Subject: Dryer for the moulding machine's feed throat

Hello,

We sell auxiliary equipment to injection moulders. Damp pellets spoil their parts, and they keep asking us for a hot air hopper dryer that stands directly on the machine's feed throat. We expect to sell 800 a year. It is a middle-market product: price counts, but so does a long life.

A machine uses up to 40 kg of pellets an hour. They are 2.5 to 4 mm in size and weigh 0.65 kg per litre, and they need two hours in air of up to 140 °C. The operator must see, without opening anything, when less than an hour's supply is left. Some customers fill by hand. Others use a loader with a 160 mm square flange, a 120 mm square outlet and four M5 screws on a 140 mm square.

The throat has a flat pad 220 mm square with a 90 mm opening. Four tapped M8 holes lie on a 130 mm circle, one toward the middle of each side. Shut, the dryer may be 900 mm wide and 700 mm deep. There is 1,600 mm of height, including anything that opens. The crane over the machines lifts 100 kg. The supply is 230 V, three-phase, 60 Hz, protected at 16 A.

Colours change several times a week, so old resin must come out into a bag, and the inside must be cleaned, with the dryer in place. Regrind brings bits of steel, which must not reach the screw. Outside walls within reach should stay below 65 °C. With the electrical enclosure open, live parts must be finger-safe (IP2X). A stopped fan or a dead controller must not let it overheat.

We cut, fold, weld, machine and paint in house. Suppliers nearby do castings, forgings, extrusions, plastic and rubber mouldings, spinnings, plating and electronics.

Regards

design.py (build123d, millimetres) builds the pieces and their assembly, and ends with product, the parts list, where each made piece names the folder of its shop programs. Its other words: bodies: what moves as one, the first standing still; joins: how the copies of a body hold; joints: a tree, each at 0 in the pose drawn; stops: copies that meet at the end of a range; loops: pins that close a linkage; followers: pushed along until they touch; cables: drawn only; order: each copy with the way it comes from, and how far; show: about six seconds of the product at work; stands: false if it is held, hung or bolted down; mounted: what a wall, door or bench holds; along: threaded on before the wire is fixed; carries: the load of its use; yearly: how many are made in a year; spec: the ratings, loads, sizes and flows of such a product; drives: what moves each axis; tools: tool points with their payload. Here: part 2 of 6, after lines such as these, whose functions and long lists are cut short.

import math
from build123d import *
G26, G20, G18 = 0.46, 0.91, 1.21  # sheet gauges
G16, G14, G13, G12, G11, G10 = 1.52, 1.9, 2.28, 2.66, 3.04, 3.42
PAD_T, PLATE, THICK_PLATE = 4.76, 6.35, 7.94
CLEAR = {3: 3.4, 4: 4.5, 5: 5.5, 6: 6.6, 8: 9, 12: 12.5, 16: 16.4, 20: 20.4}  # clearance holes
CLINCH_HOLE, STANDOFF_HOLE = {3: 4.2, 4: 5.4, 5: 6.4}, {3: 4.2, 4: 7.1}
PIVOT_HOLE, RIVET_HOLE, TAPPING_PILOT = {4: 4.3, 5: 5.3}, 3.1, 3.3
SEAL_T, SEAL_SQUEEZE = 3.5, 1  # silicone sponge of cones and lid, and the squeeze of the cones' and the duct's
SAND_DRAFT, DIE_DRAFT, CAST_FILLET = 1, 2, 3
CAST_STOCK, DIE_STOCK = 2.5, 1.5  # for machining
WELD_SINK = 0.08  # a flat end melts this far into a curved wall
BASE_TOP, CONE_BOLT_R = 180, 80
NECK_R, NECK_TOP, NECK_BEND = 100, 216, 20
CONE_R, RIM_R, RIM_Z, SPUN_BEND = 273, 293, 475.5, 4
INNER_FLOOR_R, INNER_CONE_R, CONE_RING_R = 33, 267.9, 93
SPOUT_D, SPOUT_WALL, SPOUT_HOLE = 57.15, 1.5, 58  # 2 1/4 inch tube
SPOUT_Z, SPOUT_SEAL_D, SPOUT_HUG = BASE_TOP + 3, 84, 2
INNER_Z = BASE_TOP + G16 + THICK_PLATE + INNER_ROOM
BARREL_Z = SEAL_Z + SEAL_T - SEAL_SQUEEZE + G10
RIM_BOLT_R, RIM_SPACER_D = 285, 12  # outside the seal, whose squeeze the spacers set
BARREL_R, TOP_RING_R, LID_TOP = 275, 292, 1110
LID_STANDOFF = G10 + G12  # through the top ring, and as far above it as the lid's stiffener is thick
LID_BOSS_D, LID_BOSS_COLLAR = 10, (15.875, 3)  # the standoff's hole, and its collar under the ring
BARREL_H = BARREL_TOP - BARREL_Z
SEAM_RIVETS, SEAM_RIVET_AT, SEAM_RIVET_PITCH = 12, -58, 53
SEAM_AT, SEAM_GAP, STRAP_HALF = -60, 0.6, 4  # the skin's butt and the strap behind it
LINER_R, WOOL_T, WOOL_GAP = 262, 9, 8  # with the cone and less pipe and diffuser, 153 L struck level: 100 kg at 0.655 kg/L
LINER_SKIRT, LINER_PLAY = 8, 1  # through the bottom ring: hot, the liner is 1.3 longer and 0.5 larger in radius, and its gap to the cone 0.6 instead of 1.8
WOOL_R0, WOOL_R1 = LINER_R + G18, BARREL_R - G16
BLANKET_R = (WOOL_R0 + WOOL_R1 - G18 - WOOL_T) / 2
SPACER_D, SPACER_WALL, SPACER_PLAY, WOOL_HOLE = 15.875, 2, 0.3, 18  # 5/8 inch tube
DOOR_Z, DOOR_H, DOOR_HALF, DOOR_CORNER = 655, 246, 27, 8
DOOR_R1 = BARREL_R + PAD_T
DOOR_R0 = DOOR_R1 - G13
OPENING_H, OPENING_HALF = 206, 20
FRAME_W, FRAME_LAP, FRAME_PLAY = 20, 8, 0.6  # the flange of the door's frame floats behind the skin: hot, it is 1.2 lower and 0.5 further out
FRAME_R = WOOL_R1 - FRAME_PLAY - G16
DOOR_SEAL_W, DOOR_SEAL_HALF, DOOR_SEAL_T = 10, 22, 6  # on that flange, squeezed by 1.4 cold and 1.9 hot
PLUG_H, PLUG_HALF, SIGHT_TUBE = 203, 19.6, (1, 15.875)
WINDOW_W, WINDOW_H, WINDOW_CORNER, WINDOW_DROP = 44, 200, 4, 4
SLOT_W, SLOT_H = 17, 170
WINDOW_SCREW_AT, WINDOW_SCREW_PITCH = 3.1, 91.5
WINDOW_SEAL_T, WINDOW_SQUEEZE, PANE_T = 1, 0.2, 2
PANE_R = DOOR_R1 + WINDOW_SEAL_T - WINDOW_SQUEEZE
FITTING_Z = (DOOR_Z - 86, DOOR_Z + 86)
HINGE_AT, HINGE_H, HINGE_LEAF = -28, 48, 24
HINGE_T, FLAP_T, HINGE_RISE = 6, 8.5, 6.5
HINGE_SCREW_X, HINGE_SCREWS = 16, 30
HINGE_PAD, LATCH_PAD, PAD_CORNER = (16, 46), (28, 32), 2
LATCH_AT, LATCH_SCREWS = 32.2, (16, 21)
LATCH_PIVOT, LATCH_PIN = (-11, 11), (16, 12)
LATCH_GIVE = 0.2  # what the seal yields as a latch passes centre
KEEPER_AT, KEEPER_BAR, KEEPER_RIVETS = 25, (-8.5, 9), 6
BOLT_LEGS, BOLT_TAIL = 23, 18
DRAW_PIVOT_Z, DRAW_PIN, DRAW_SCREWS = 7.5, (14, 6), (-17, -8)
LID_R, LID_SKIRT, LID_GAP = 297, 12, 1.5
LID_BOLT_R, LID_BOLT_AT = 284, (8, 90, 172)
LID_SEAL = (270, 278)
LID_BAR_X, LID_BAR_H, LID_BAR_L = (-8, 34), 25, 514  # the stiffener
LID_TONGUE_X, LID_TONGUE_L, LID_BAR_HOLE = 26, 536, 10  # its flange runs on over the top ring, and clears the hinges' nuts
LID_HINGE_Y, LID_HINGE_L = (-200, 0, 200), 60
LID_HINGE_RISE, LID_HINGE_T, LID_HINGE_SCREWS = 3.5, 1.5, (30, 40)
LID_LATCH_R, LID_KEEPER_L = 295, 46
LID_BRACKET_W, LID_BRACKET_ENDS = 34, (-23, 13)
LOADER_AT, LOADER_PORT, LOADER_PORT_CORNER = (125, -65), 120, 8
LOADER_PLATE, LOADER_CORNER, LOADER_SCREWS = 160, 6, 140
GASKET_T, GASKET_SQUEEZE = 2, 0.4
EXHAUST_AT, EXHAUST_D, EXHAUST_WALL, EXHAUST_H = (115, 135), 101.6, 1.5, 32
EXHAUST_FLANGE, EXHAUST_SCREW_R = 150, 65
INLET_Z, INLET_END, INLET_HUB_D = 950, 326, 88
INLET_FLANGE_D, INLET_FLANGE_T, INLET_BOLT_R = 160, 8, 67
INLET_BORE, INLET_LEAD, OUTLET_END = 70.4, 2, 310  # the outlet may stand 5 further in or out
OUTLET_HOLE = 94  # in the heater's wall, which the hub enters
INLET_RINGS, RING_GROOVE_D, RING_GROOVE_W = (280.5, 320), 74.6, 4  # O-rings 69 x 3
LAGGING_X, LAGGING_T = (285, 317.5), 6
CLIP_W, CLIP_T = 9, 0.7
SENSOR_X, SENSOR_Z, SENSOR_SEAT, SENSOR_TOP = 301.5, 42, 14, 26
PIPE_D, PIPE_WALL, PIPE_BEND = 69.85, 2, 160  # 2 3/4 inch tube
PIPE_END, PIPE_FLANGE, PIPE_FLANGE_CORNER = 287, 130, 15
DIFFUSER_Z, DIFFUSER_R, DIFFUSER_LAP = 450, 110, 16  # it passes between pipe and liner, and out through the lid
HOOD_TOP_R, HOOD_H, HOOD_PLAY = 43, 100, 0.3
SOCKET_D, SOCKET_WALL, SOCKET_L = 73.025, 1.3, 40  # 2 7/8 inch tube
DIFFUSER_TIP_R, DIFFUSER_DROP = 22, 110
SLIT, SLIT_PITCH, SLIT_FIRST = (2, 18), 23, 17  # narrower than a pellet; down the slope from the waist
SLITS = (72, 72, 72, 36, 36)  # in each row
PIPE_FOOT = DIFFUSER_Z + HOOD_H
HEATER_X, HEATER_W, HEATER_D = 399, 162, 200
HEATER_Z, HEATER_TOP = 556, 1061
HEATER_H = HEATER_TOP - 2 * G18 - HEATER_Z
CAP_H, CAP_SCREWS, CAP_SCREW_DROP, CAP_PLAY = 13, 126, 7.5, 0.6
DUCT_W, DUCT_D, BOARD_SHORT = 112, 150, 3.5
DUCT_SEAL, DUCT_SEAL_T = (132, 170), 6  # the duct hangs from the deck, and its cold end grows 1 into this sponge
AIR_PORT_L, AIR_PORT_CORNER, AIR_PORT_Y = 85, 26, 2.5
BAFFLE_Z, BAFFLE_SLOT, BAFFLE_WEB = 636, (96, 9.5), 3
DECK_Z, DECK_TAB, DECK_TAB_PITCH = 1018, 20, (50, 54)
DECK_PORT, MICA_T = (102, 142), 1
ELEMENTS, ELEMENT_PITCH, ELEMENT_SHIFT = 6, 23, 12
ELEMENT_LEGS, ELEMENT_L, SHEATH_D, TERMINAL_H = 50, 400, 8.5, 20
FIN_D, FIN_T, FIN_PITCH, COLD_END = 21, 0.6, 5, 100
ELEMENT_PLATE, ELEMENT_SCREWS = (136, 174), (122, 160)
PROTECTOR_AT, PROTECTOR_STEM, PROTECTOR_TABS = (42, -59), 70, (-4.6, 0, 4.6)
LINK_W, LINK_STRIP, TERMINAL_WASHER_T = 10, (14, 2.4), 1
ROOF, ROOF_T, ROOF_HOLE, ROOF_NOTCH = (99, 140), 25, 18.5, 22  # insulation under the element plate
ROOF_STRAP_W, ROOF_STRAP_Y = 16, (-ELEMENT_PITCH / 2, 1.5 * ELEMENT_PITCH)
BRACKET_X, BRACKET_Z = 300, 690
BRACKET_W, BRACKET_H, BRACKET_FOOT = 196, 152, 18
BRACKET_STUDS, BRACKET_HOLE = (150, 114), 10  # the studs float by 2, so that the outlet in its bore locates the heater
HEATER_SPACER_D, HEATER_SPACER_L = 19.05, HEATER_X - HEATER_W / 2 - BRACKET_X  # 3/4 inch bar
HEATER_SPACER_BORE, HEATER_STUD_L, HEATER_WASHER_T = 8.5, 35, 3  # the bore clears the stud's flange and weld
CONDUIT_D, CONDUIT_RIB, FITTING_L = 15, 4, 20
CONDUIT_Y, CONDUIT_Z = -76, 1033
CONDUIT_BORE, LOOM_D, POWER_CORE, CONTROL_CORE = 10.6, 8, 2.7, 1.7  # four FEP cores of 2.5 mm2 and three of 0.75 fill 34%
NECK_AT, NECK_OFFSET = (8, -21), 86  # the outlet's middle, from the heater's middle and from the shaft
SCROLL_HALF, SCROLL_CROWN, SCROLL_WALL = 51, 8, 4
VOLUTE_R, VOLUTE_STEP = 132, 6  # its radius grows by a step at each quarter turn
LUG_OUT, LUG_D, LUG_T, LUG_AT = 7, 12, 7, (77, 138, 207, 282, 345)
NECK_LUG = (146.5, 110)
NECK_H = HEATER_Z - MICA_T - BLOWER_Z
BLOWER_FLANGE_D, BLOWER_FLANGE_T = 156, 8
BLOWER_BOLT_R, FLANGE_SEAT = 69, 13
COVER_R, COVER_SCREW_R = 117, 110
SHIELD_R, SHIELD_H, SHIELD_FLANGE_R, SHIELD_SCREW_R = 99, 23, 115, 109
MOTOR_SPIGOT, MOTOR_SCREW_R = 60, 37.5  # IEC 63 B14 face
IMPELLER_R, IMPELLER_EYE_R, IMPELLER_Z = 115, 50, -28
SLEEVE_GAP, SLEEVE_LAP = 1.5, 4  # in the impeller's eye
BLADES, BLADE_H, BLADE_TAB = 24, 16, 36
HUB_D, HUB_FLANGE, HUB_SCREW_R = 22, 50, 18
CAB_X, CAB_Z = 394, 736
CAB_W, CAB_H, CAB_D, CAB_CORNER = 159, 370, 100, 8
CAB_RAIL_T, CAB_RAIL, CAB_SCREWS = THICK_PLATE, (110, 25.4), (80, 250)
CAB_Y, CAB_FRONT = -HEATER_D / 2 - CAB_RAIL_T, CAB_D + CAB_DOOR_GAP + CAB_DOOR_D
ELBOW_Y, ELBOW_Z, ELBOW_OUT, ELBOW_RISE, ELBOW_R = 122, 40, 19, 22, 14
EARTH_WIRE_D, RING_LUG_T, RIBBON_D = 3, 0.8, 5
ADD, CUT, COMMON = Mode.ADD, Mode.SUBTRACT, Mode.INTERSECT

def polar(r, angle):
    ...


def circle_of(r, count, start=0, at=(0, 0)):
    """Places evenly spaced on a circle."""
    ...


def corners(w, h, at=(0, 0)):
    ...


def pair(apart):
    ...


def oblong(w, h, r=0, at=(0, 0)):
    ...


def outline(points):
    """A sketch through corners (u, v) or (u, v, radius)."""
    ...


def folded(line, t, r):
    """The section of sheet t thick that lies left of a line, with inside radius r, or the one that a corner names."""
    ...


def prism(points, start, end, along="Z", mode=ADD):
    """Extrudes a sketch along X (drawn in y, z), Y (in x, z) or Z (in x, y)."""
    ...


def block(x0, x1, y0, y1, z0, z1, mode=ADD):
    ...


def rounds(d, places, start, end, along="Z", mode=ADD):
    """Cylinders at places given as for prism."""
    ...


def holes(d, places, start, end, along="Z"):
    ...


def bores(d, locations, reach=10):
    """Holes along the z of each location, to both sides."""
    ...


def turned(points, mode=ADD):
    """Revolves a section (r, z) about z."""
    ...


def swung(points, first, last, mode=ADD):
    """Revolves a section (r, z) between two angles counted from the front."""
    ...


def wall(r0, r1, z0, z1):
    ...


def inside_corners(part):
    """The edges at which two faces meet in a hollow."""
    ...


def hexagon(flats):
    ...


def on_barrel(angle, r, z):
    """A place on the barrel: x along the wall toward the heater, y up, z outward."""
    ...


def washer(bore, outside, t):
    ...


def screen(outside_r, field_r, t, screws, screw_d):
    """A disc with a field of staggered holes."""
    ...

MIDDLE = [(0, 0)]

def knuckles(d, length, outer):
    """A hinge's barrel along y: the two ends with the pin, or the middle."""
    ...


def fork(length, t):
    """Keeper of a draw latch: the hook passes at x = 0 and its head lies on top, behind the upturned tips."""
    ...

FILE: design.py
# ---------------------------------------------------------------- cones and rims

RIM_BOLTS = circle_of(RIM_BOLT_R, 8, 22.5)
OUTER_CONE = folded([(SPOUT_HOLE / 2, 0), (NECK_R, 0), (NECK_R, NECK_TOP - BASE_TOP, NECK_BEND), (CONE_R, RIM_Z - BASE_TOP), (RIM_R, RIM_Z - BASE_TOP)], G16, SPUN_BEND)
INNER_CONE = folded([(SPOUT_D / 2 - SPOUT_WALL, 0), (INNER_FLOOR_R, 0), (INNER_CONE_R, RIM_Z + G16 - INNER_Z), (RIM_R - 1, RIM_Z + G16 - INNER_Z)], G18, SPUN_BEND)


def make_outer_cone():
    with BuildPart() as part:
        turned(OUTER_CONE)
        holes(CLEAR[6], RIM_BOLTS, 0, RIM_Z)
        holes(CLEAR[8], circle_of(CONE_BOLT_R, 4, 45), 0, G16)
    return part.part


def make_cone_ring():
    """Takes the base's bolts, stiffens the floor over the gate and guides the spout."""
    with BuildPart() as part:
        turned(wall(SPOUT_HOLE / 2, CONE_RING_R, 0, THICK_PLATE))
        holes(8, circle_of(CONE_BOLT_R, 4, 45), 0, THICK_PLATE)
    return part.part


def make_inner_cone():
    """Hangs by its rim, which the bolts clamp under the barrel; it is free to grow downward, and is cleaned in place, through the door."""
    with BuildPart() as part:
        turned(INNER_CONE)
        holes(CLEAR[6], RIM_BOLTS, 0, RIM_Z)
    return part.part


def make_cone_spout():
    """Welded all round under the inner cone; it slides in the cone ring."""
    return washer(SPOUT_D - 2 * SPOUT_WALL, SPOUT_D, INNER_Z - SPOUT_Z)


def make_spout_seal():
    """Hugs the spout, and keeps fines and hot air out of the gap between the cones."""
    return washer(SPOUT_D - SPOUT_HUG, SPOUT_SEAL_D, SEAL_T)


def make_cone_seal():
    """Seals the rims, and hugs the liner's sliding skirt."""
    return washer(2 * WOOL_R0 - 1, 2 * RIM_BOLT_R - RIM_SPACER_D - 1, SEAL_T)


def make_rim_ring():
    """Takes the threads of the rim bolts, and stiffens the outer cone's rim. The bolts are taken out only with the barrel on a hoist."""
    with BuildPart() as part:
        turned(wall(CONE_R + 3, RIM_R, 0, PLATE))
        holes(6, RIM_BOLTS, 0, PLATE)
    return part.part


def make_rim_spacer():
    """Keeps the bolts from crushing the cone's seal."""
    return washer(CLEAR[6], RIM_SPACER_D, SEAL_T - SEAL_SQUEEZE)


# ---------------------------------------------------------------- barrel and door

HINGE_R = math.hypot(DOOR_R1 + HINGE_RISE, HINGE_SCREW_X)
HINGE_SPLAY = math.degrees(math.atan2(HINGE_SCREW_X, DOOR_R1 + HINGE_RISE))
HINGE_HOLES = [(0, s * HINGE_SCREWS / 2) for s in (-1, 1)]
KEEPER_HOLES = [(s * KEEPER_RIVETS / 2, 0) for s in (-1, 1)]
BAR_AT = (on_barrel(LATCH_AT, BARREL_R + PAD_T, 0).inverse() * on_barrel(KEEPER_AT, DOOR_R1, 0) * Pos(KEEPER_BAR[0] - LATCH_GIVE, 0, KEEPER_BAR[1])).position
BOLT_REACH = math.hypot(LATCH_PIN[0] - BAR_AT.X, LATCH_PIN[1] - BAR_AT.Z)
BOLT_SLOPE = math.degrees(math.atan2(LATCH_PIN[1] - BAR_AT.Z, LATCH_PIN[0] - BAR_AT.X))


def inlet_bolts(r, z):
    """The four radial bolts round the air inlet at height z."""
    return [on_barrel(90 + math.degrees(u / BARREL_R), r, z + v) for u, v in circle_of(INLET_BOLT_R, 4, 45)]


def window_screws(r, z):
    return [on_barrel(s * WINDOW_SCREW_AT, r, z + k * WINDOW_SCREW_PITCH) for s in (-1, 1) for k in (-1, 0, 1)]


def seam_rivets(r, z):
    """The row of rivets that closes the skin, about the height z."""
    return [on_barrel(SEAM_RIVET_AT, r, z + (k - (SEAM_RIVETS - 1) / 2) * SEAM_RIVET_PITCH) for k in range(SEAM_RIVETS)]


def barrel_shell(r0, r1, seam, gap, margin=0, skirt=0):
    """A wall of the barrel with the door's opening; its ends lie a gap apart at the angle seam."""
    z, spread, short = DOOR_Z - BARREL_Z, OPENING_HALF + math.degrees(margin / LINER_R), math.degrees(gap / (r0 + r1))
    swung(wall(r0, r1, -skirt, BARREL_H), seam + short, seam + 360 - short)
    swung(wall(r0 - 1, r1 + 1, z - OPENING_H / 2 - margin, z + OPENING_H / 2 + margin), -spread, spread, CUT)


def inlet_holes(r):
    holes(INLET_BORE + 0.5, [(0, INLET_Z - BARREL_Z)], 0, BARREL_R + 1, "X")
    bores(CLEAR[8], inlet_bolts(r, INLET_Z - BARREL_Z))


def make_barrel_skin():
    with BuildPart() as part:
        barrel_shell(WOOL_R1, BARREL_R, SEAM_AT, SEAM_GAP, FRAME_W - FRAME_LAP)
        inlet_holes(WOOL_R1)
        bores(RIVET_HOLE, seam_rivets(BARREL_R, BARREL_H / 2))
    return part.part


def make_seam_strap():
    """Spot-welded behind one end of the skin; once the skin lies round the wool, its other end is drawn up and blind-riveted from outside."""
    with BuildPart() as part:
        swung(wall(WOOL_R1 - G18, WOOL_R1, 1, BARREL_H - 1), SEAM_AT - STRAP_HALF, SEAM_AT + STRAP_HALF)
        bores(RIVET_HOLE, seam_rivets(WOOL_R1, BARREL_H / 2))
    return part.part


def make_barrel_liner():
    """Butt-welded at the rear, and the seam ground smooth. It hangs from the top ring, slides in the bottom ring and carries the door's frame."""
    with BuildPart() as part:
        barrel_shell(LINER_R, WOOL_R0, -180, 0, skirt=LINER_SKIRT)
        inlet_holes(LINER_R)
    return part.part


def make_barrel_wool():
    """Wrapped round the liner, with windows for the door's frame and the air pipe and holes for the spacers; the rivets' heads lie between its ends."""
    z, half = INLET_Z - BARREL_Z, INLET_BORE / 2 + 1
    with BuildPart() as part:
        barrel_shell(BLANKET_R, BLANKET_R + WOOL_T, SEAM_RIVET_AT, WOOL_GAP, FRAME_W + 1)
        swung(wall(LINER_R, BARREL_R, z - half, z + half), 90 - math.degrees(half / LINER_R), 90 + math.degrees(half / LINER_R), CUT)
        bores(WOOL_HOLE, inlet_bolts(WOOL_R0, z), 25)
    return part.part


def make_bottom_ring():
    with BuildPart() as part:
        turned(wall(WOOL_R0 + LINER_PLAY, RIM_R, 0, G10))
        holes(CLEAR[6], RIM_BOLTS, 0, G10)
    return part.part


LID_BOLTS = [polar(LID_BOLT_R, a - 90) for a in LID_BOLT_AT]


def make_top_ring():
    with BuildPart() as part:
        turned(wall(LINER_R, TOP_RING_R, 0, G10))
        holes(LID_BOSS_D, LID_BOLTS, 0, G10)
    return part.part


def make_lid_standoff():
    """The three lifting points, on which the lid is bolted down. For hoisting, eye bolts DIN 580 M6 (75 kg each) take the place of the lid's bolts.

    The empty dryer, and the barrel with its heater, have their centres of mass between them: on a sling with legs of 1 m, no eye carries more than 38 kg.
    """
    r, (collar, high) = LID_BOSS_D / 2 - 0.05, LID_BOSS_COLLAR
    with BuildPart() as part:
        turned([(0, -high), (collar / 2, -high), (collar / 2, 0), (r, 0), (r, LID_STANDOFF), (0, LID_STANDOFF)])
        holes(6, MIDDLE, -high, LID_STANDOFF)
    return part.part


def make_door_jamb():
    with BuildPart() as part:
        prism(oblong(FRAME_R - WOOL_R0, OPENING_H), -G18 / 2, G18 / 2)
    return part.part


def make_door_sill():
    spread = OPENING_HALF + math.degrees(G18 / LINER_R)
    with BuildPart() as part:
        swung(wall(WOOL_R0, FRAME_R, 0, G18), -spread, spread)
    return part.part


def make_door_flange():
    """The door's seal bears on it. Sills and jambs are seal-welded to it, to each other and to the liner, so the resin has no way to the wool."""
    with BuildPart() as part:
        add(curved_plate(FRAME_R, FRAME_R + G16, OPENING_HALF + math.degrees(FRAME_W / LINER_R), OPENING_H + 2 * FRAME_W, PAD_CORNER))
        swung(wall(LINER_R, BARREL_R, -OPENING_H / 2, OPENING_H / 2), -OPENING_HALF, OPENING_HALF, CUT)
    return part.part


def make_wall_spacer():
    """Keeps the inlet bolts from crushing the double wall."""
    return washer(SPACER_D - 2 * SPACER_WALL, SPACER_D, WOOL_R1 - WOOL_R0 + WELD_SINK - SPACER_PLAY)


def make_hinge_pad():
    with BuildPart() as part:
        prism(oblong(*HINGE_PAD, PAD_CORNER), 0, PAD_T)
        holes(4, HINGE_HOLES, 0, PAD_T)
    return part.part


def make_latch_pad():
    with BuildPart() as part:
        prism(oblong(*LATCH_PAD, PAD_CORNER), 0, PAD_T)
        holes(4, corners(*LATCH_SCREWS), 0, PAD_T)
    return part.part


def make_heater_bracket():
    """A hat whose feet lie on the barrel and are stitch-welded to it; its crown is z = 0."""
    w = BRACKET_W / 2 - G11
    reach = math.hypot(BARREL_R, BRACKET_FOOT / 2)
    heel = math.sqrt(reach ** 2 - w ** 2) - BRACKET_X
    out, drop = polar(BRACKET_FOOT, math.degrees(math.asin(w / reach) + math.acos(BARREL_R / reach)))
    side = [(w, -G11), (w, heel), (w + out, heel - drop)]
    with BuildPart() as part:
        prism(folded([(-u, v) for u, v in side[::-1]] + side, G11, G11), -BRACKET_H / 2, BRACKET_H / 2, "Y")
        holes(BRACKET_HOLE, corners(*BRACKET_STUDS), -G11, 0)
    return part.part


def make_lid_latch_bracket():
    """A channel whose legs stand on the barrel; its web's outside is z = 0."""
    w = LID_BRACKET_W / 2
    foot = math.sqrt(BARREL_R ** 2 - (w - G11) ** 2) - LID_LATCH_R
    with BuildPart() as part:
        prism(folded([(w, foot), (w, 0), (-w, 0), (-w, foot)], G11, G11), *LID_BRACKET_ENDS, "X")
        holes(3, [(x, 0) for x in DRAW_SCREWS], -G11, 0)
    return part.part


def sight_slot(z, grow=0):
    prism(oblong(SLOT_W + 2 * grow, SLOT_H + 2 * grow, SLOT_W / 2 + grow, (0, z)), -LID_R, 10 - LINER_R, "Y", CUT)


def curved_plate(r0, r1, half, high, corner, middle=0):
    """A rolled plate with round corners, half degrees to each side of the angle middle."""
    with BuildPart() as part:
        swung(wall(r0, r1, -high / 2, high / 2), middle - half, middle + half)
        fillet(part.edges().filter_by(lambda e: e.length < 2 * (r1 - r0)), corner)
    return part.part


def make_door():
    with BuildPart() as part:
        add(curved_plate(DOOR_R0, DOOR_R1, DOOR_HALF, DOOR_H, DOOR_CORNER))
        sight_slot(-WINDOW_DROP)
        bores(CLINCH_HOLE[4], window_screws(DOOR_R1, -WINDOW_DROP))
        bores(CLEAR[4], [on_barrel(HINGE_AT + HINGE_SPLAY, DOOR_R1, z - DOOR_Z) * Pos(*p) for z in FITTING_Z for p in HINGE_HOLES])
        bores(RIVET_HOLE, [on_barrel(KEEPER_AT, DOOR_R1, z - DOOR_Z) * Pos(*p) for z in FITTING_Z for p in KEEPER_HOLES])
    return part.part


def make_door_liner():
    """The face of the door's plug, flush with the barrel's liner, so that no pellets lodge in the doorway."""
    with BuildPart() as part:
        swung(wall(LINER_R, LINER_R + G18, -PLUG_H / 2, PLUG_H / 2), -PLUG_HALF, PLUG_HALF)
        sight_slot(-WINDOW_DROP, SIGHT_TUBE[0] + 0.1)
    return part.part


PLUG_INSIDE = PLUG_HALF - math.degrees(G18 / LINER_R)
SIGHT_SEAT = math.sqrt(DOOR_R0 ** 2 - (SLOT_W / 2 + SIGHT_TUBE[0]) ** 2)  # where the sight tube stands on the door


def make_plug_side():
    with BuildPart() as part:
        prism(oblong(DOOR_R0 - WOOL_R0, PLUG_H - 2 * G18), -G18 / 2, G18 / 2)
    return part.part


def make_plug_end():
    with BuildPart() as part:
        swung(wall(WOOL_R0, DOOR_R0, 0, G18), -PLUG_HALF, PLUG_HALF)
    return part.part


def make_sight_tube():
    """Leads the pellets through the plug to the pane. Seal welds all round, to the door first and then in the liner's slot, shut the wool in."""
    t, deep = SIGHT_TUBE
    with BuildPart() as part:
        prism(oblong(SLOT_W + 2 * t, SLOT_H + 2 * t, SLOT_W / 2 + t), 0, deep)
        prism(oblong(SLOT_W, SLOT_H, SLOT_W / 2), 0, deep, mode=CUT)
    return part.part


def make_door_wool():
    """One of the two pads beside the sight tube."""
    with BuildPart() as part:
        swung(wall(WOOL_R0, DOOR_R0, G18 - PLUG_H / 2, PLUG_H / 2 - G18), WINDOW_SCREW_AT + 1.2, PLUG_INSIDE - 0.1)
    return part.part


def make_door_seal():
    with BuildPart() as part:
        add(curved_plate(DOOR_R0 - DOOR_SEAL_T, DOOR_R0, DOOR_SEAL_HALF, OPENING_H + 2 * DOOR_SEAL_W, DOOR_CORNER))
        swung(wall(LINER_R, DOOR_R1, -OPENING_H / 2, OPENING_H / 2), -OPENING_HALF, OPENING_HALF, CUT)
    return part.part


def window_layer(r, t, slotted=True):
    with BuildPart() as part:
        add(curved_plate(r, r + t, math.degrees(WINDOW_W / 2 / PANE_R), WINDOW_H, WINDOW_CORNER))
        bores(CLEAR[4], window_screws(r, 0))
        if slotted:
            sight_slot(0)
    return part.part


def make_window_seal():
    return window_layer(DOOR_R1, WINDOW_SEAL_T)


def make_window_pane():
    return window_layer(PANE_R, PANE_T, False)


def make_window_frame():
    return window_layer(PANE_R + PANE_T, G18)


def make_door_hinge(fixed):
    """Die-cast butt hinge, about its pin: the leaf is screwed from the front, the flap from behind."""
    s, top = (-1, HINGE_T - HINGE_RISE) if fixed else (1, FLAP_T - HINGE_RISE)
    with BuildPart() as part:
        prism([(0, -HINGE_H / 2), (s * HINGE_LEAF, -HINGE_H / 2, 3), (s * HINGE_LEAF, HINGE_H / 2, 3), (0, HINGE_H / 2)], -HINGE_RISE, top)
        block(-3, 3, -HINGE_H, HINGE_H, -HINGE_RISE, -4, CUT)
        knuckles(12, HINGE_H, fixed)
        if fixed:
            with Locations(*[(-HINGE_SCREW_X, y, top) for _, y in HINGE_HOLES]):
                CounterSinkHole(CLEAR[4] / 2, 4.48, HINGE_T, 90)
        else:
            holes(4, [(HINGE_SCREW_X, y) for _, y in HINGE_HOLES], -HINGE_RISE, top - 1.5)
    return part.part


def make_latch_base():
    """Toggle latch with U-bolt: it pulls toward +x."""
    x, z = LATCH_PIVOT
    with BuildPart() as part:
        prism(oblong(27, 30, 3), 0, 2)
        prism([(x - 3, 2), (13, 2), (13, 6.5), (x + 8, 6.5), (x + 3, z + 4, 3), (x - 3, z + 4, 3)], -2, 2, "Y")
        rounds(4, [LATCH_PIVOT], -5.5, 5.5, "Y")
        holes(CLEAR[4], corners(*LATCH_SCREWS), 0, 2)
    return part.part


def make_latch_lever():
    x = LATCH_PIVOT[0]
    with BuildPart() as part:
        prism([(x - 4.5, 6.5, 4.4), (22, 6.5, 8), (34, 11, 8), (85, 11, 3), (85, 20, 3), (30, 20, 20), (10, 17.5, 20), (x - 4.5, 15.5, 4.4)], -4.3, 4.3, "Y")
        prism([(-20, -4.3), (20, -4.3), (27, -2.2), (90, -2.2), (90, 2.2), (27, 2.2), (20, 4.3), (-20, 4.3)], 0, 25, mode=COMMON)
        prism([(-20, -2.1), (19, -2.1), (25, 0), (19, 2.1), (-20, 2.1)], 0, 25, mode=CUT)
        holes(4.1, [LATCH_PIVOT], -5, 5, "Y")
        holes(8.1, [LATCH_PIN], -5, 5, "Y")
    return part.part


def make_latch_grip():
    with BuildPart() as part:
        section = [(41, 0), (41, 6.5, 2), (47, 6.5, 6), (50, 6, 6), (77, 7.5, 20), (83, 8.5, 8), (92, 8.5, 6), (92, 0)]
        revolve(Pos(0, 0, 15.5) * outline(section), Axis((0, 0, 15.5), (1, 0, 0)))
        block(41, 85, -2.2, 2.2, 11, 20, CUT)
    return part.part


def make_latch_pin():
    with BuildPart() as part:
        rounds(8, MIDDLE, -16.5, 16.5, "Y")
        for y in (-5.4, 4.4):
            rounds(9.5, MIDDLE, y, y + 1, "Y")
        for x, y in corners(8, 24):
            prism(oblong(2, 10, 0, (x, y)), -4, 4, mode=CUT)  # flats for the nuts
        holes(4.2, [(s * BOLT_LEGS / 2, 0) for s in (-1, 1)], -4, 4, "X")
    return part.part


def make_u_bolt():
    y = BOLT_LEGS / 2
    with BuildPart() as part:
        with BuildLine() as path:
            FilletPolyline((BOLT_TAIL, -y), (-BOLT_REACH, -y), (-BOLT_REACH, y), (BOLT_TAIL, y), radius=4)
        with BuildSketch(Plane((BOLT_TAIL, -y, 0), z_dir=(1, 0, 0))):
            Circle(2)
        sweep(path=path.line)
    return part.part


def make_latch_keeper():
    x, z = KEEPER_BAR
    with BuildPart() as part:
        prism([(-15, 0), (7, 0), (7, 4), (x + 6, z + 4.5, 3), (x + 0.3, z + 4.5, 0.8), (x + 0.3, z + 2.8), (x + 2, z + 1.2, 2), (x + 2, z - 4, 2), (-15, 3)], -7.5, 7.5, "Y")
        block(-15, 7, -5.8, 5.8, 2, 20, CUT)
        holes(RIVET_HOLE, KEEPER_HOLES, 0, 2)
    return part.part


# ---------------------------------------------------------------- lid

LID_HINGE_HOLES = [p for y in LID_HINGE_Y for p in corners(*LID_HINGE_SCREWS, (0, y))]
LOADER_HOLES = corners(LOADER_SCREWS, LOADER_SCREWS, LOADER_AT)

EXHAUST_HOLES = circle_of(EXHAUST_SCREW_R, 4, 45, EXHAUST_AT)
LID_SECTION = folded([(LID_R, -LID_SKIRT), (LID_R, 0), (0, 0)], G16, 2 * G16)


def lid_half(side):
    """Half of a skirted disc whose top is z = 0."""
    turned(LID_SECTION)
    block(side * LID_GAP / 2, side * 2 * LID_R, -2 * LID_R, 2 * LID_R, -LID_SKIRT, 0, COMMON)
    holes(CLINCH_HOLE[4], [p for p in LID_HINGE_HOLES if p[0] * side > 0], -G16, 0)


def make_fixed_lid():
    with BuildPart() as part:
        lid_half(1)
        prism(oblong(LOADER_PORT, LOADER_PORT, LOADER_PORT_CORNER, LOADER_AT), -G16, 0, mode=CUT)
        holes(EXHAUST_D - 2 * EXHAUST_WALL, [EXHAUST_AT], -G16, 0)
        holes(CLINCH_HOLE[5], LOADER_HOLES + EXHAUST_HOLES, -G16, 0)
        holes(CLEAR[6], LID_BOLTS, -G16, 0)
    return part.part


def make_hinged_lid():
    with BuildPart() as part:
        lid_half(-1)
    return part.part


def make_lid_stiffener():
    """An angle that laps the fixed half by 28 and rests on the top ring at both ends: it carries a loader, and closes the gap between the halves."""
    edge, web = LID_BAR_X
    with BuildPart() as part:
        prism(folded([(web, -LID_BAR_H), (web, 0), (edge, 0)], G12, G12), -LID_BAR_L / 2, LID_BAR_L / 2, "Y")
        prism(oblong(LID_TONGUE_X - edge, LID_TONGUE_L, PAD_CORNER, ((LID_TONGUE_X + edge) / 2, 0)), -G12, 0)
        holes(LID_BAR_HOLE, [p for p in LID_HINGE_HOLES if p[0] > 0], -G12, 0)
    return part.part


def make_lid_seal():
    with BuildPart() as part:
        turned(wall(*LID_SEAL, 0, SEAL_T))
    return part.part


def make_lid_hinge(fixed):
    s = 1 if fixed else -1
    with BuildPart() as part:
        prism([(s, -LID_HINGE_L / 2), (s * 24, -LID_HINGE_L / 2, 2), (s * 24, LID_HINGE_L / 2, 2), (s, LID_HINGE_L / 2)], -LID_HINGE_RISE, LID_HINGE_T - LID_HINGE_RISE)
        knuckles(6.6, LID_HINGE_L, fixed)
        holes(CLEAR[4], corners(*LID_HINGE_SCREWS), -LID_HINGE_RISE, 0)
    return part.part


def make_lid_keeper():
    return fork(LID_KEEPER_L, G14)


def make_loader_plate():
    with BuildPart() as part:
        prism(oblong(LOADER_PLATE, LOADER_PLATE, LOADER_CORNER), 0, G16)
        holes(CLEAR[5], corners(LOADER_SCREWS, LOADER_SCREWS), 0, G16)
    return part.part


def make_loader_gasket():
    with BuildPart() as part:
        prism(oblong(LOADER_PLATE, LOADER_PLATE, LOADER_CORNER), 0, GASKET_T)
        prism(oblong(LOADER_PORT, LOADER_PORT, LOADER_PORT_CORNER), 0, GASKET_T, mode=CUT)
        holes(CLEAR[5], corners(LOADER_SCREWS, LOADER_SCREWS), 0, GASKET_T)
    return part.part


def make_exhaust_screen():
    return screen(EXHAUST_FLANGE / 2, EXHAUST_D / 2 - EXHAUST_WALL, G18, circle_of(EXHAUST_SCREW_R, 4, 45), CLEAR[5])


def make_exhaust_flange():
    with BuildPart() as part:
        turned(wall(EXHAUST_D / 2 - EXHAUST_WALL, EXHAUST_FLANGE / 2, 0, G11))
        holes(CLEAR[5], circle_of(EXHAUST_SCREW_R, 4, 45), 0, G11)
    return part.part


def make_exhaust_stub():
    """Takes the elbow or filter hose at installation."""
    return washer(EXHAUST_D - 2 * EXHAUST_WALL, EXHAUST_D, EXHAUST_H - G11)


# ---------------------------------------------------------------- air inlet, down pipe and diffuser

def inlet_casting():
    """A saddle on the barrel, drawn off it along x, with stock in the bore; its origin lies on the barrel's axis."""
    face, slope = BARREL_R + INLET_FLANGE_T, math.tan(math.radians(DIE_DRAFT))
    tapered = lambda d, x, s=1: outline([(LINER_R, 0), (LINER_R, d / 2 + s * (x - LINER_R) * slope), (INLET_END, d / 2 + s * (x - INLET_END) * slope), (INLET_END, 0)])
    with BuildPart() as part:
        swung(wall(BARREL_R - 5, face, -INLET_FLANGE_D, INLET_FLANGE_D), 60, 120)
        revolve(tapered(INLET_FLANGE_D, BARREL_R), Axis.X, mode=COMMON)
        revolve(tapered(INLET_HUB_D, face), Axis.X)
        holes(2 * BARREL_R, MIDDLE, -INLET_FLANGE_D, INLET_FLANGE_D)
        fillet(inside_corners(part.part), 2)
        fillet(part.edges().group_by(Axis.X)[-1], 2)
        revolve(tapered(INLET_BORE - 2, INLET_END, -1), Axis.X, mode=CUT)
    return part.part


def make_inlet_flange():
    """The down pipe enters from the barrel and the heater's outlet from outside, each through an O-ring."""
    r, groove, w, lead = INLET_BORE / 2, RING_GROOVE_D / 2, RING_GROOVE_W / 2, INLET_LEAD
    grooves = [p for x in INLET_RINGS for p in ((x - w, r), (x - w, groove), (x + w, groove), (x + w, r))]
    bore = [(BARREL_R - 2 * lead, 0), (BARREL_R - 2 * lead, r + lead), (BARREL_R, r), *grooves, (INLET_END - lead, r), (INLET_END, r + lead / 2), (INLET_END, 0)]
    with BuildPart() as part:
        add(inlet_casting())
        revolve(outline(bore), Axis.X, mode=CUT)
        holes(SENSOR_SEAT, [(SENSOR_X, 0)], SENSOR_Z, INLET_HUB_D)
        holes(8, [(SENSOR_X, 0)], 0, INLET_HUB_D / 2)
        bores(CLEAR[8], inlet_bolts(BARREL_R + INLET_FLANGE_T, 0), 12)
    return part.part


def make_inlet_lagging():
    """Foil-faced, wrapped round the flange's hub with its seam below."""
    r, length, sensor = INLET_HUB_D / 2, LAGGING_X[1] - LAGGING_X[0], SENSOR_X - LAGGING_X[0]
    half = math.degrees(math.asin(SENSOR_SEAT / INLET_HUB_D))
    with BuildPart() as part:
        swung(wall(r, r + LAGGING_T, 0, length), -180, 180)
        swung(wall(r - 1, r + LAGGING_T + 1, sensor - SENSOR_SEAT / 2, sensor + SENSOR_SEAT / 2), -half, half, CUT)
    return part.part


def make_lagging_clip():
    """Worm-drive hose clip, DIN 3017."""
    r = INLET_HUB_D / 2 + LAGGING_T
    with BuildPart() as part:
        turned(wall(r, r + CLIP_T, 0, CLIP_W))
        prism([(r, 0), (r + 9, 0, 4), (r + 9, CLIP_W, 4), (r, CLIP_W)], -8, 8, "Y")
        prism(circle_of(4, 6, 0, (r + 5, CLIP_W / 2)), -15, -8, "Y")
    return part.part


def make_down_pipe():
    with BuildPart() as part:
        with BuildLine() as path:
            FilletPolyline((PIPE_END, 0, 0), (0, 0, 0), (0, 0, PIPE_FOOT - INLET_Z), radius=PIPE_BEND)
        with BuildSketch(Plane.YZ.offset(PIPE_END)):
            Circle(PIPE_D / 2)
            Circle(PIPE_D / 2 - PIPE_WALL, mode=CUT)
        sweep(path=path.line)
        chamfer(part.edges().filter_by(GeomType.CIRCLE).filter_by(lambda e: abs(e.radius - PIPE_D / 2) < 0.01 and (e.arc_center.X > PIPE_END - 1 or e.arc_center.Z < PIPE_FOOT - INLET_Z + 1)), 0.5)
        holes(CLEAR[6], [(0, PIPE_FOOT + SOCKET_L / 2 - INLET_Z)], -PIPE_D, PIPE_D, "Y")
    return part.part


def make_pipe_flange():
    with BuildPart() as part:
        add(curved_plate(LINER_R - G14, LINER_R, math.degrees(PIPE_FLANGE / 2 / LINER_R), PIPE_FLANGE, PIPE_FLANGE_CORNER, middle=90))
        holes(PIPE_D + 0.3, MIDDLE, 0, BARREL_R, "X")
        bores(CLEAR[8], inlet_bolts(LINER_R, 0))
    return part.part


HOOD = folded([(SOCKET_D / 2 - SOCKET_WALL, HOOD_H - G20), (HOOD_TOP_R, HOOD_H - G20), (DIFFUSER_R + HOOD_PLAY, DIFFUSER_LAP + 3), (DIFFUSER_R + HOOD_PLAY, 1)], G20, SPUN_BEND)
DIFFUSER_TOP_R = DIFFUSER_R - G11 + 1  # inside the cone, where it meets its ring
DIFFUSER_SLOPE = math.degrees(math.atan2(DIFFUSER_DROP, DIFFUSER_TOP_R - DIFFUSER_TIP_R))


def diffuser_screws(r, z):
    return [on_barrel(120 * k, r, z + DIFFUSER_LAP / 2) for k in range(3)]


def make_diffuser_socket():
    """Slips on the pipe; its cross bolt, a pin with a lock nut that is only nipped up, lies behind the cleaning door."""
    with BuildPart() as part:
        turned(wall(SOCKET_D / 2 - SOCKET_WALL, SOCKET_D / 2, 0, SOCKET_L))
        holes(CLEAR[6], [(0, SOCKET_L / 2)], -SOCKET_D, SOCKET_D, "Y")
    return part.part


def make_diffuser_hood():
    """Sheds the pellets; its skirt laps over the ring of the lower cone."""
    with BuildPart() as part:
        turned(HOOD)
        bores(CLEAR[4], diffuser_screws(DIFFUSER_R, 0))
    return part.part


def make_diffuser_ring():
    with BuildPart() as part:
        swung(wall(DIFFUSER_R - G11, DIFFUSER_R, 0, DIFFUSER_LAP), -180, 180)
        bores(4, diffuser_screws(DIFFUSER_R, 0))
    return part.part


def make_diffuser_cone():
    """A screen whose slots have 2.9 times the pipe's bore. Fines slide out of its open tip, into which pellets cannot rise."""
    with BuildPart() as slot:
        prism(oblong(SLIT[1], SLIT[0], SLIT[0] / 2), -2 * G20, G20)
    slope = Pos(DIFFUSER_TOP_R, 0) * Rot(0, -DIFFUSER_SLOPE, 0)
    with BuildPart() as part:
        turned(folded([(DIFFUSER_TOP_R, 0), (DIFFUSER_TIP_R, -DIFFUSER_DROP)], G20, 0))
        with Locations(*[Rot(0, 0, 360 * (k + 0.5) / count) * slope * Pos(-SLIT_FIRST - row * SLIT_PITCH, 0) for row, count in enumerate(SLITS) for k in range(count)]):
            add(slot.part, mode=CUT)
    return part.part


def make_thermocouple():
    with BuildPart() as part:
        turned([(0, -SENSOR_Z), (2, -SENSOR_Z, 1.5), (2, -8), (4, -8), (4, 0), (6, 0), (6, 10), (3, 10), (3, SENSOR_TOP), (0, SENSOR_TOP)])
        prism(hexagon(12), 10, 16)
    return part.part


# ---------------------------------------------------------------- heater

BOX_X, BOX_Y, FLOOR_T = HEATER_W / 2, HEATER_D / 2, PLATE
BOX_INSIDE = [(G14 - BOX_X, G18 - BOX_Y), (BOX_X - G18, G18 - BOX_Y, 2), (BOX_X - G18, BOX_Y - G14), (G14 - BOX_X, BOX_Y - G14, 2)]
CAP_PILOTS = [(s * CAP_SCREWS / 2, HEATER_TOP - HEATER_Z - CAP_SCREW_DROP) for s in (-1, 1)]
BOARD_Z = HEATER_Z + FLOOR_T + DUCT_SEAL_T
DUCT_Z = BOARD_Z - SEAL_SQUEEZE
DUCT_H, BOARD_H, OUTLET_AT = DECK_Z - DUCT_Z, DECK_Z - BOARD_SHORT - BOARD_Z, [(0, INLET_Z - BOARD_Z)]
OUTLET_L = HEATER_X - DUCT_W / 2 + G20 - OUTLET_END
AIR_PORT = oblong(2 * (SCROLL_HALF - SCROLL_WALL), AIR_PORT_L, AIR_PORT_CORNER, (0, AIR_PORT_Y))
BLOWER_BOLTS, FLOOR_BOLTS = circle_of(BLOWER_BOLT_R, 4, 45), circle_of(BLOWER_BOLT_R, 4, 45, NECK_AT)
ELEMENT_AT = [(ELEMENT_SHIFT if k % 2 else -ELEMENT_SHIFT, (k - (ELEMENTS - 1) / 2) * ELEMENT_PITCH) for k in range(ELEMENTS)]
LEG_AT = [(x + s * ELEMENT_LEGS / 2, y) for x, y in ELEMENT_AT for s in (-1, 1)]
LINK_L = math.hypot(2 * ELEMENT_SHIFT, ELEMENT_PITCH)
PLATE_SCREWS = corners(*ELEMENT_SCREWS) + pair(ELEMENT_SCREWS[0])
BEAD_TOP = TERMINAL_H - 3.2  # lugs and links are clamped between two nuts, not on the ceramic


def deck_tabs(play=0):
    """Three strips each way through the box: the deck's tabs, or with play the slots in which they are welded."""
    along_x, along_y = DECK_TAB_PITCH
    return [strip for k in (-1, 0, 1) for strip in (oblong(DECK_TAB + 2 * play, HEATER_D, 0, (k * along_x, 0)), oblong(HEATER_W, DECK_TAB + 2 * play, 0, (0, k * along_y)))]


def make_heater_jacket():
    """The front and the outer side of the box."""
    with BuildPart() as part:
        prism(folded(corners(HEATER_W, HEATER_D)[:3], G18, G18), 0, HEATER_H)
        holes(TAPPING_PILOT, CAP_PILOTS, -BOX_Y, 0, "Y")
        for slot in deck_tabs(G16):
            prism(slot, DECK_Z - HEATER_Z - 0.1, DECK_Z - HEATER_Z + G13, mode=CUT)
    return part.part


def make_heater_back():
    """The side toward the barrel, and the rear."""
    with BuildPart() as part:
        prism(folded([(BOX_X - G18, BOX_Y), (-BOX_X, BOX_Y), (-BOX_X, G18 - BOX_Y)], G14, G14), 0, HEATER_H)
        holes(TAPPING_PILOT, CAP_PILOTS, 0, BOX_Y, "Y")
        holes(OUTLET_HOLE, [(0, INLET_Z - HEATER_Z)], -BOX_X, 0, "X")
        holes(CLEAR[16], [(CONDUIT_Y, CONDUIT_Z - HEATER_Z)], -BOX_X, 0, "X")
    return part.part


def make_heater_floor():
    with BuildPart() as part:
        prism(BOX_INSIDE, 0, FLOOR_T)
        prism([(min(x + NECK_AT[0], DECK_PORT[0] / 2), y + NECK_AT[1], r) for x, y, r in AIR_PORT], 0, FLOOR_T, mode=CUT)
        holes(6, FLOOR_BOLTS, 0, FLOOR_T)
    return part.part


def make_heater_deck():
    with BuildPart() as part:
        for tab in deck_tabs():
            prism(tab, 0, G13)
        block(G14 - BOX_X, BOX_X, -BOX_Y, BOX_Y - G14, 0, G13, COMMON)
        prism(BOX_INSIDE, 0, G13)
        prism(oblong(*DECK_PORT, 3), 0, G13, mode=CUT)
        holes(CLINCH_HOLE[4], PLATE_SCREWS, 0, G13)
    return part.part


def make_heater_duct():
    with BuildPart() as part:
        prism(folded(corners(DUCT_W, DUCT_D), G20, G18), 0, DUCT_H)
    return part.part


def make_duct_seal():
    with BuildPart() as part:
        prism(oblong(*DUCT_SEAL, 6), 0, DUCT_SEAL_T)
        prism(oblong(*DECK_PORT, 3), 0, DUCT_SEAL_T, mode=CUT)
    return part.part


def make_air_baffle():
    """Spreads the blower's jet over the duct; each element's bend hangs in a slot, free to grow but not to sway."""
    length, width = BAFFLE_SLOT
    between = ELEMENT_PITCH - width - 2 * BAFFLE_WEB
    with BuildPart() as part:
        prism(oblong(DUCT_W - 2 * G20, DUCT_D - 2 * G20, 3), 0, G18)
        for _, y in ELEMENT_AT:
            prism(oblong(length, width, width / 2, (0, y)), 0, G18, mode=CUT)
        for _, y in ELEMENT_AT[1:]:
            prism(oblong(length, between, between / 2, (0, y - ELEMENT_PITCH / 2)), 0, G18, mode=CUT)
    return part.part


def make_duct_back():
    with BuildPart() as part:
        block(0, G20, G20 - DUCT_D / 2, DUCT_D / 2 - G20, 0, DUCT_H)
        holes(PIPE_D + 0.2, [(0, INLET_Z - DUCT_Z)], 0, G20, "X")
    return part.part


def make_heater_outlet():
    r = PIPE_D / 2
    with BuildPart() as part:
        turned([(r - PIPE_WALL, 0), (r - 0.8, 0), (r, 2), (r, OUTLET_L), (r - PIPE_WALL, OUTLET_L)])
    return part.part


def side_board_section():
    """The outer edges are bevelled for the bends of the box."""
    x, y, bevel = BOX_X - (G14 + G18) / 2, BOX_Y - G14 - DUCT_D / 2, 2
    return [(-x, 0), (x, 0), (x, y - bevel), (x - bevel, y), (bevel - x, y), (-x, y - bevel)]


def make_side_board():
    """Ends under the deck's nuts and the tips of their screws."""
    with BuildPart() as part:
        prism(side_board_section(), 0, BOARD_H)
    return part.part


def make_end_board():
    with BuildPart() as part:
        block(DUCT_W / 2, BOX_X - G18, -DUCT_D / 2, DUCT_D / 2, 0, BOARD_H)
    return part.part


def make_outlet_board():
    with BuildPart() as part:
        block(G14 - BOX_X, -DUCT_W / 2, -DUCT_D / 2, DUCT_D / 2, 0, BOARD_H)
        holes(OUTLET_HOLE, OUTLET_AT, -BOX_X, 0, "X")
    return part.part


def make_heater_cap():
    x, y, bend = BOX_X + G18 + CAP_PLAY, BOX_Y + G18 + CAP_PLAY, 2 * G18
    with BuildPart() as part:
        prism(folded([(x, -CAP_H), (x, 0), (-x, 0), (-x, -CAP_H)], G18, G18), bend - y, y - bend, "Y")
        prism(folded([(y, -CAP_H), (y, 0), (-y, 0), (-y, -CAP_H)], G18, G18), bend - x, x - bend, "X")
        holes(CLEAR[4], [(s * CAP_SCREWS / 2, -CAP_SCREW_DROP) for s in (-1, 1)], -y, y, "Y")
    return part.part


def make_element_plate():
    with BuildPart() as part:
        prism(oblong(*ELEMENT_PLATE, 6), 0, G14)
        holes(CLEAR[12], LEG_AT, 0, G14)
        holes(CLEAR[4], PLATE_SCREWS, 0, G14)
        holes(CLEAR[8], [PROTECTOR_AT], 0, G14)
    return part.part


def make_element_gasket():
    with BuildPart() as part:
        prism(oblong(*ELEMENT_PLATE, 6), 0, MICA_T)
        prism(oblong(*DECK_PORT, 3), 0, MICA_T, mode=CUT)
        holes(CLEAR[4], PLATE_SCREWS, 0, MICA_T)
    return part.part


def roof_outline(w):
    """One corner is left out for the protector and its nut."""
    x, y, notch = w / 2, ROOF[1] / 2, ROOF[0] / 2 - ROOF_NOTCH
    return [(-x, -y, 3), (notch, -y, 3), (notch, ROOF_NOTCH - y, 8), (x, ROOF_NOTCH - y, 3), (x, y, 3), (-x, y, 3)]


def make_roof_board():
    """Plugs the top of the duct, and keeps its heat from the terminals and the cap."""
    with BuildPart() as part:
        prism(roof_outline(ROOF[0]), 0, ROOF_T)
        holes(ROOF_HOLE, LEG_AT, 0, ROOF_T)
    return part.part


def make_roof_tray():
    """Carries the board and shields it from the air; its four straps are welded to the element plate."""
    x, top = ROOF[0] / 2 + G20, G20 + ROOF_T + G20
    with BuildPart() as strap:
        prism(folded([(x - 4, 0), (x, 0), (x, top)], G20, G20), -ROOF_STRAP_W / 2, ROOF_STRAP_W / 2, "Y")
    with BuildPart() as part:
        prism(roof_outline(ROOF[0] - 2 * G20), 0, G20)
        with Locations(*[Rot(0, 0, a) * Pos(0, y) for a in (0, 180) for y in ROOF_STRAP_Y]):
            add(strap.part)
        holes(ROOF_HOLE, LEG_AT, 0, G20)
    return part.part


def make_element():
    """Finned hairpin, hung by two M12 bushes whose shoulders are z = 0."""
    r, x, foot = SHEATH_D / 2, ELEMENT_LEGS / 2, ELEMENT_LEGS / 2 - ELEMENT_L
    fins = [p for z in range(int(foot) + 8, -COLD_END, FIN_PITCH) for p in ((r, z), (FIN_D / 2, z), (FIN_D / 2, z + FIN_T), (r, z + FIN_T))]
    with BuildPart() as leg:
        turned([(0, foot), (r, foot), *fins, (r, -4), (9, -4), (9, 0), (6, 0), (6, 12), (4.5, 12), (4.5, BEAD_TOP), (2, BEAD_TOP), (2, TERMINAL_H + 7), (0, TERMINAL_H + 7)])
    with BuildPart() as part:
        with BuildSketch(Plane.XY.offset(foot)):
            with Locations((x, 0)):
                Circle(r)
        revolve(axis=Axis((0, 0, foot), (0, 1, 0)), revolution_arc=180)
        with Locations((x, 0), (-x, 0)):
            add(leg.part)
    return part.part


def make_fusible_link():
    """Joins two elements in series. Only its copper tabs are clamped; the alloy between them melts at 138 C, and both elements go cold.

    The terminal box stays under 95 C while the air flows, and passes 160 C if the elements run on without it. The link is the last guard, behind the overheat protector.
    """
    length, t = LINK_STRIP
    with BuildPart() as part:
        prism(oblong(LINK_L + LINK_W, LINK_W, LINK_W / 2), 0, RING_LUG_T)
        prism(oblong(length, LINK_W), 0, t)
        holes(CLEAR[4], pair(LINK_L), 0, RING_LUG_T)
    return part.part


def make_protector():
    """Its stem hangs right over the elements, where it feels them with or without a draught."""
    with BuildPart() as part:
        prism(hexagon(16), 0, 3)
        turned([(0, -PROTECTOR_STEM), (3, -PROTECTOR_STEM, 1.5), (3, -12), (4, -12), (4, 0), (7.5, 0), (7.5, 13), (0, 13)])
        for x in PROTECTOR_TABS:
            block(x - 0.4, x + 0.4, -3.15, 3.15, 13, 21)
    return part.part


def make_heater_spacer():
    return washer(HEATER_SPACER_BORE, HEATER_SPACER_D, HEATER_SPACER_L)


def make_cabinet_rail():
    with BuildPart() as part:
        prism(oblong(*CAB_RAIL), 0, CAB_RAIL_T)
        holes(5, pair(CAB_SCREWS[0]), 0, CAB_RAIL_T)
    return part.part


CONDUIT_FROM, CONDUIT_TO = Vector(HEATER_X - BOX_X - FITTING_L, CONDUIT_Y, CONDUIT_Z), Vector(CAB_X - CAB_W / 2 - ELBOW_OUT, CAB_Y - ELBOW_Z, CAB_Z + ELBOW_Y + ELBOW_RISE)
CONDUIT_BOW = Edge.make_bezier(CONDUIT_FROM, CONDUIT_FROM - (29, 0, 0), (248, -100, 1010), (265, -125, 992), (302, -152, 954), CONDUIT_TO + (0, 0, 31), CONDUIT_TO)


def make_conduit():
    """Corrugated; the last rib at each end snaps behind the lip of its gland."""
    bow, core = Pos(-CONDUIT_FROM) * CONDUIT_BOW, CONDUIT_D / 2 - 1.2
    steps = 2 * int(bow.length / CONDUIT_RIB)
    planes = [Plane(bow @ (k / steps), x_dir=Vector(0, 2, -1).cross(bow % (k / steps)), z_dir=bow % (k / steps)) for k in range(steps + 1)]
    planes = [planes[0].offset(-k * CONDUIT_RIB / 2) for k in (2, 1)] + planes + [planes[-1].offset(k * CONDUIT_RIB / 2) for k in (1, 2)]
    outside = [Wire.make_circle(CONDUIT_D / 2 if k % 2 else core, plane) for k, plane in enumerate(planes)]
    inside = [Wire.make_circle(CONDUIT_BORE / 2, plane) for plane in planes[::2]]
    with BuildPart() as part:
        skin = [face for rings in (outside, inside) for face in Shell.make_loft(rings, ruled=True).faces()]
        add(Solid(Shell(skin + [Face(outside[k], [inside[k]]) for k in (0, -1)])))
    return part.part


def make_conduit_fitting():
    with BuildPart() as part:
        turned([(0, -8), (8, -8), (8, 0), (10, 0), (10.5, FITTING_L - 6, 1), (9, FITTING_L, 1), (0, FITTING_L)])
        prism(hexagon(21), 0, 5)
        holes(CONDUIT_BORE, MIDDLE, -8, FITTING_L)
        holes(CONDUIT_D - 1.2, MIDDLE, FITTING_L - 1, FITTING_L)
        holes(CONDUIT_D + 0.1, MIDDLE, FITTING_L - CONDUIT_RIB, FITTING_L - 1)
    return part.part


def make_conduit_elbow():
    """Swept, so that the cores turn on five times their diameter."""
    straight = ELBOW_OUT - ELBOW_R
    with BuildPart() as part:
        rounds(16, MIDDLE, -8, 0)
        prism(hexagon(21), 0, straight)
        holes(CONDUIT_BORE, MIDDLE, -8, straight)
        with BuildSketch(Plane.XY.offset(straight)):
            Circle(9)
            Circle(CONDUIT_BORE / 2, mode=CUT)
        revolve(axis=Axis((0, ELBOW_R, straight), (-1, 0, 0)), revolution_arc=90)
        rounds(18, [(0, ELBOW_OUT)], ELBOW_R, ELBOW_RISE, "Y")
        holes(CONDUIT_BORE, [(0, ELBOW_OUT)], ELBOW_R, ELBOW_RISE, "Y")
        holes(CONDUIT_D - 1.2, [(0, ELBOW_OUT)], ELBOW_RISE - 1, ELBOW_RISE, "Y")
        holes(CONDUIT_D + 0.1, [(0, ELBOW_OUT)], ELBOW_RISE - CONDUIT_RIB, ELBOW_RISE - 1, "Y")
    return part.part


# ---------------------------------------------------------------- blower

VOLUTE = list(zip(corners(VOLUTE_STEP, VOLUTE_STEP), [VOLUTE_R + k * VOLUTE_STEP for k in range(3)], (30, 180, 270), (180, 270, 360)))  # centre, radius, from, to
VOLUTE_END, NECK_ROOT = VOLUTE_R + 2.5 * VOLUTE_STEP, VOLUTE_STEP / 2
LUGS = [circle_of(r + LUG_OUT, 1, a, centre)[0] for centre, r, first, last in VOLUTE for a in LUG_AT if first < a < last] + [NECK_LUG]
COVER_SCREWS, SHIELD_SCREWS = circle_of(COVER_SCREW_R, 6), circle_of(SHIELD_SCREW_R, 6, 30)
MOTOR_SCREWS, HUB_SCREWS = circle_of(MOTOR_SCREW_R, 4, 45), circle_of(HUB_SCREW_R, 4, 45)
FLANGE_BOLTS, FLANGE_UNDER = [(x + NECK_OFFSET, z) for x, z in BLOWER_BOLTS if z > 0], NECK_H - BLOWER_FLANGE_T
FLANGE_GRIP = BLOWER_FLANGE_T - DIE_STOCK
SLEEVE_R, SLEEVE_L = IMPELLER_EYE_R - SLEEVE_GAP, round(SCROLL_HALF - IMPELLER_Z - BLADE_H - 2 * G18 + SLEEVE_LAP)
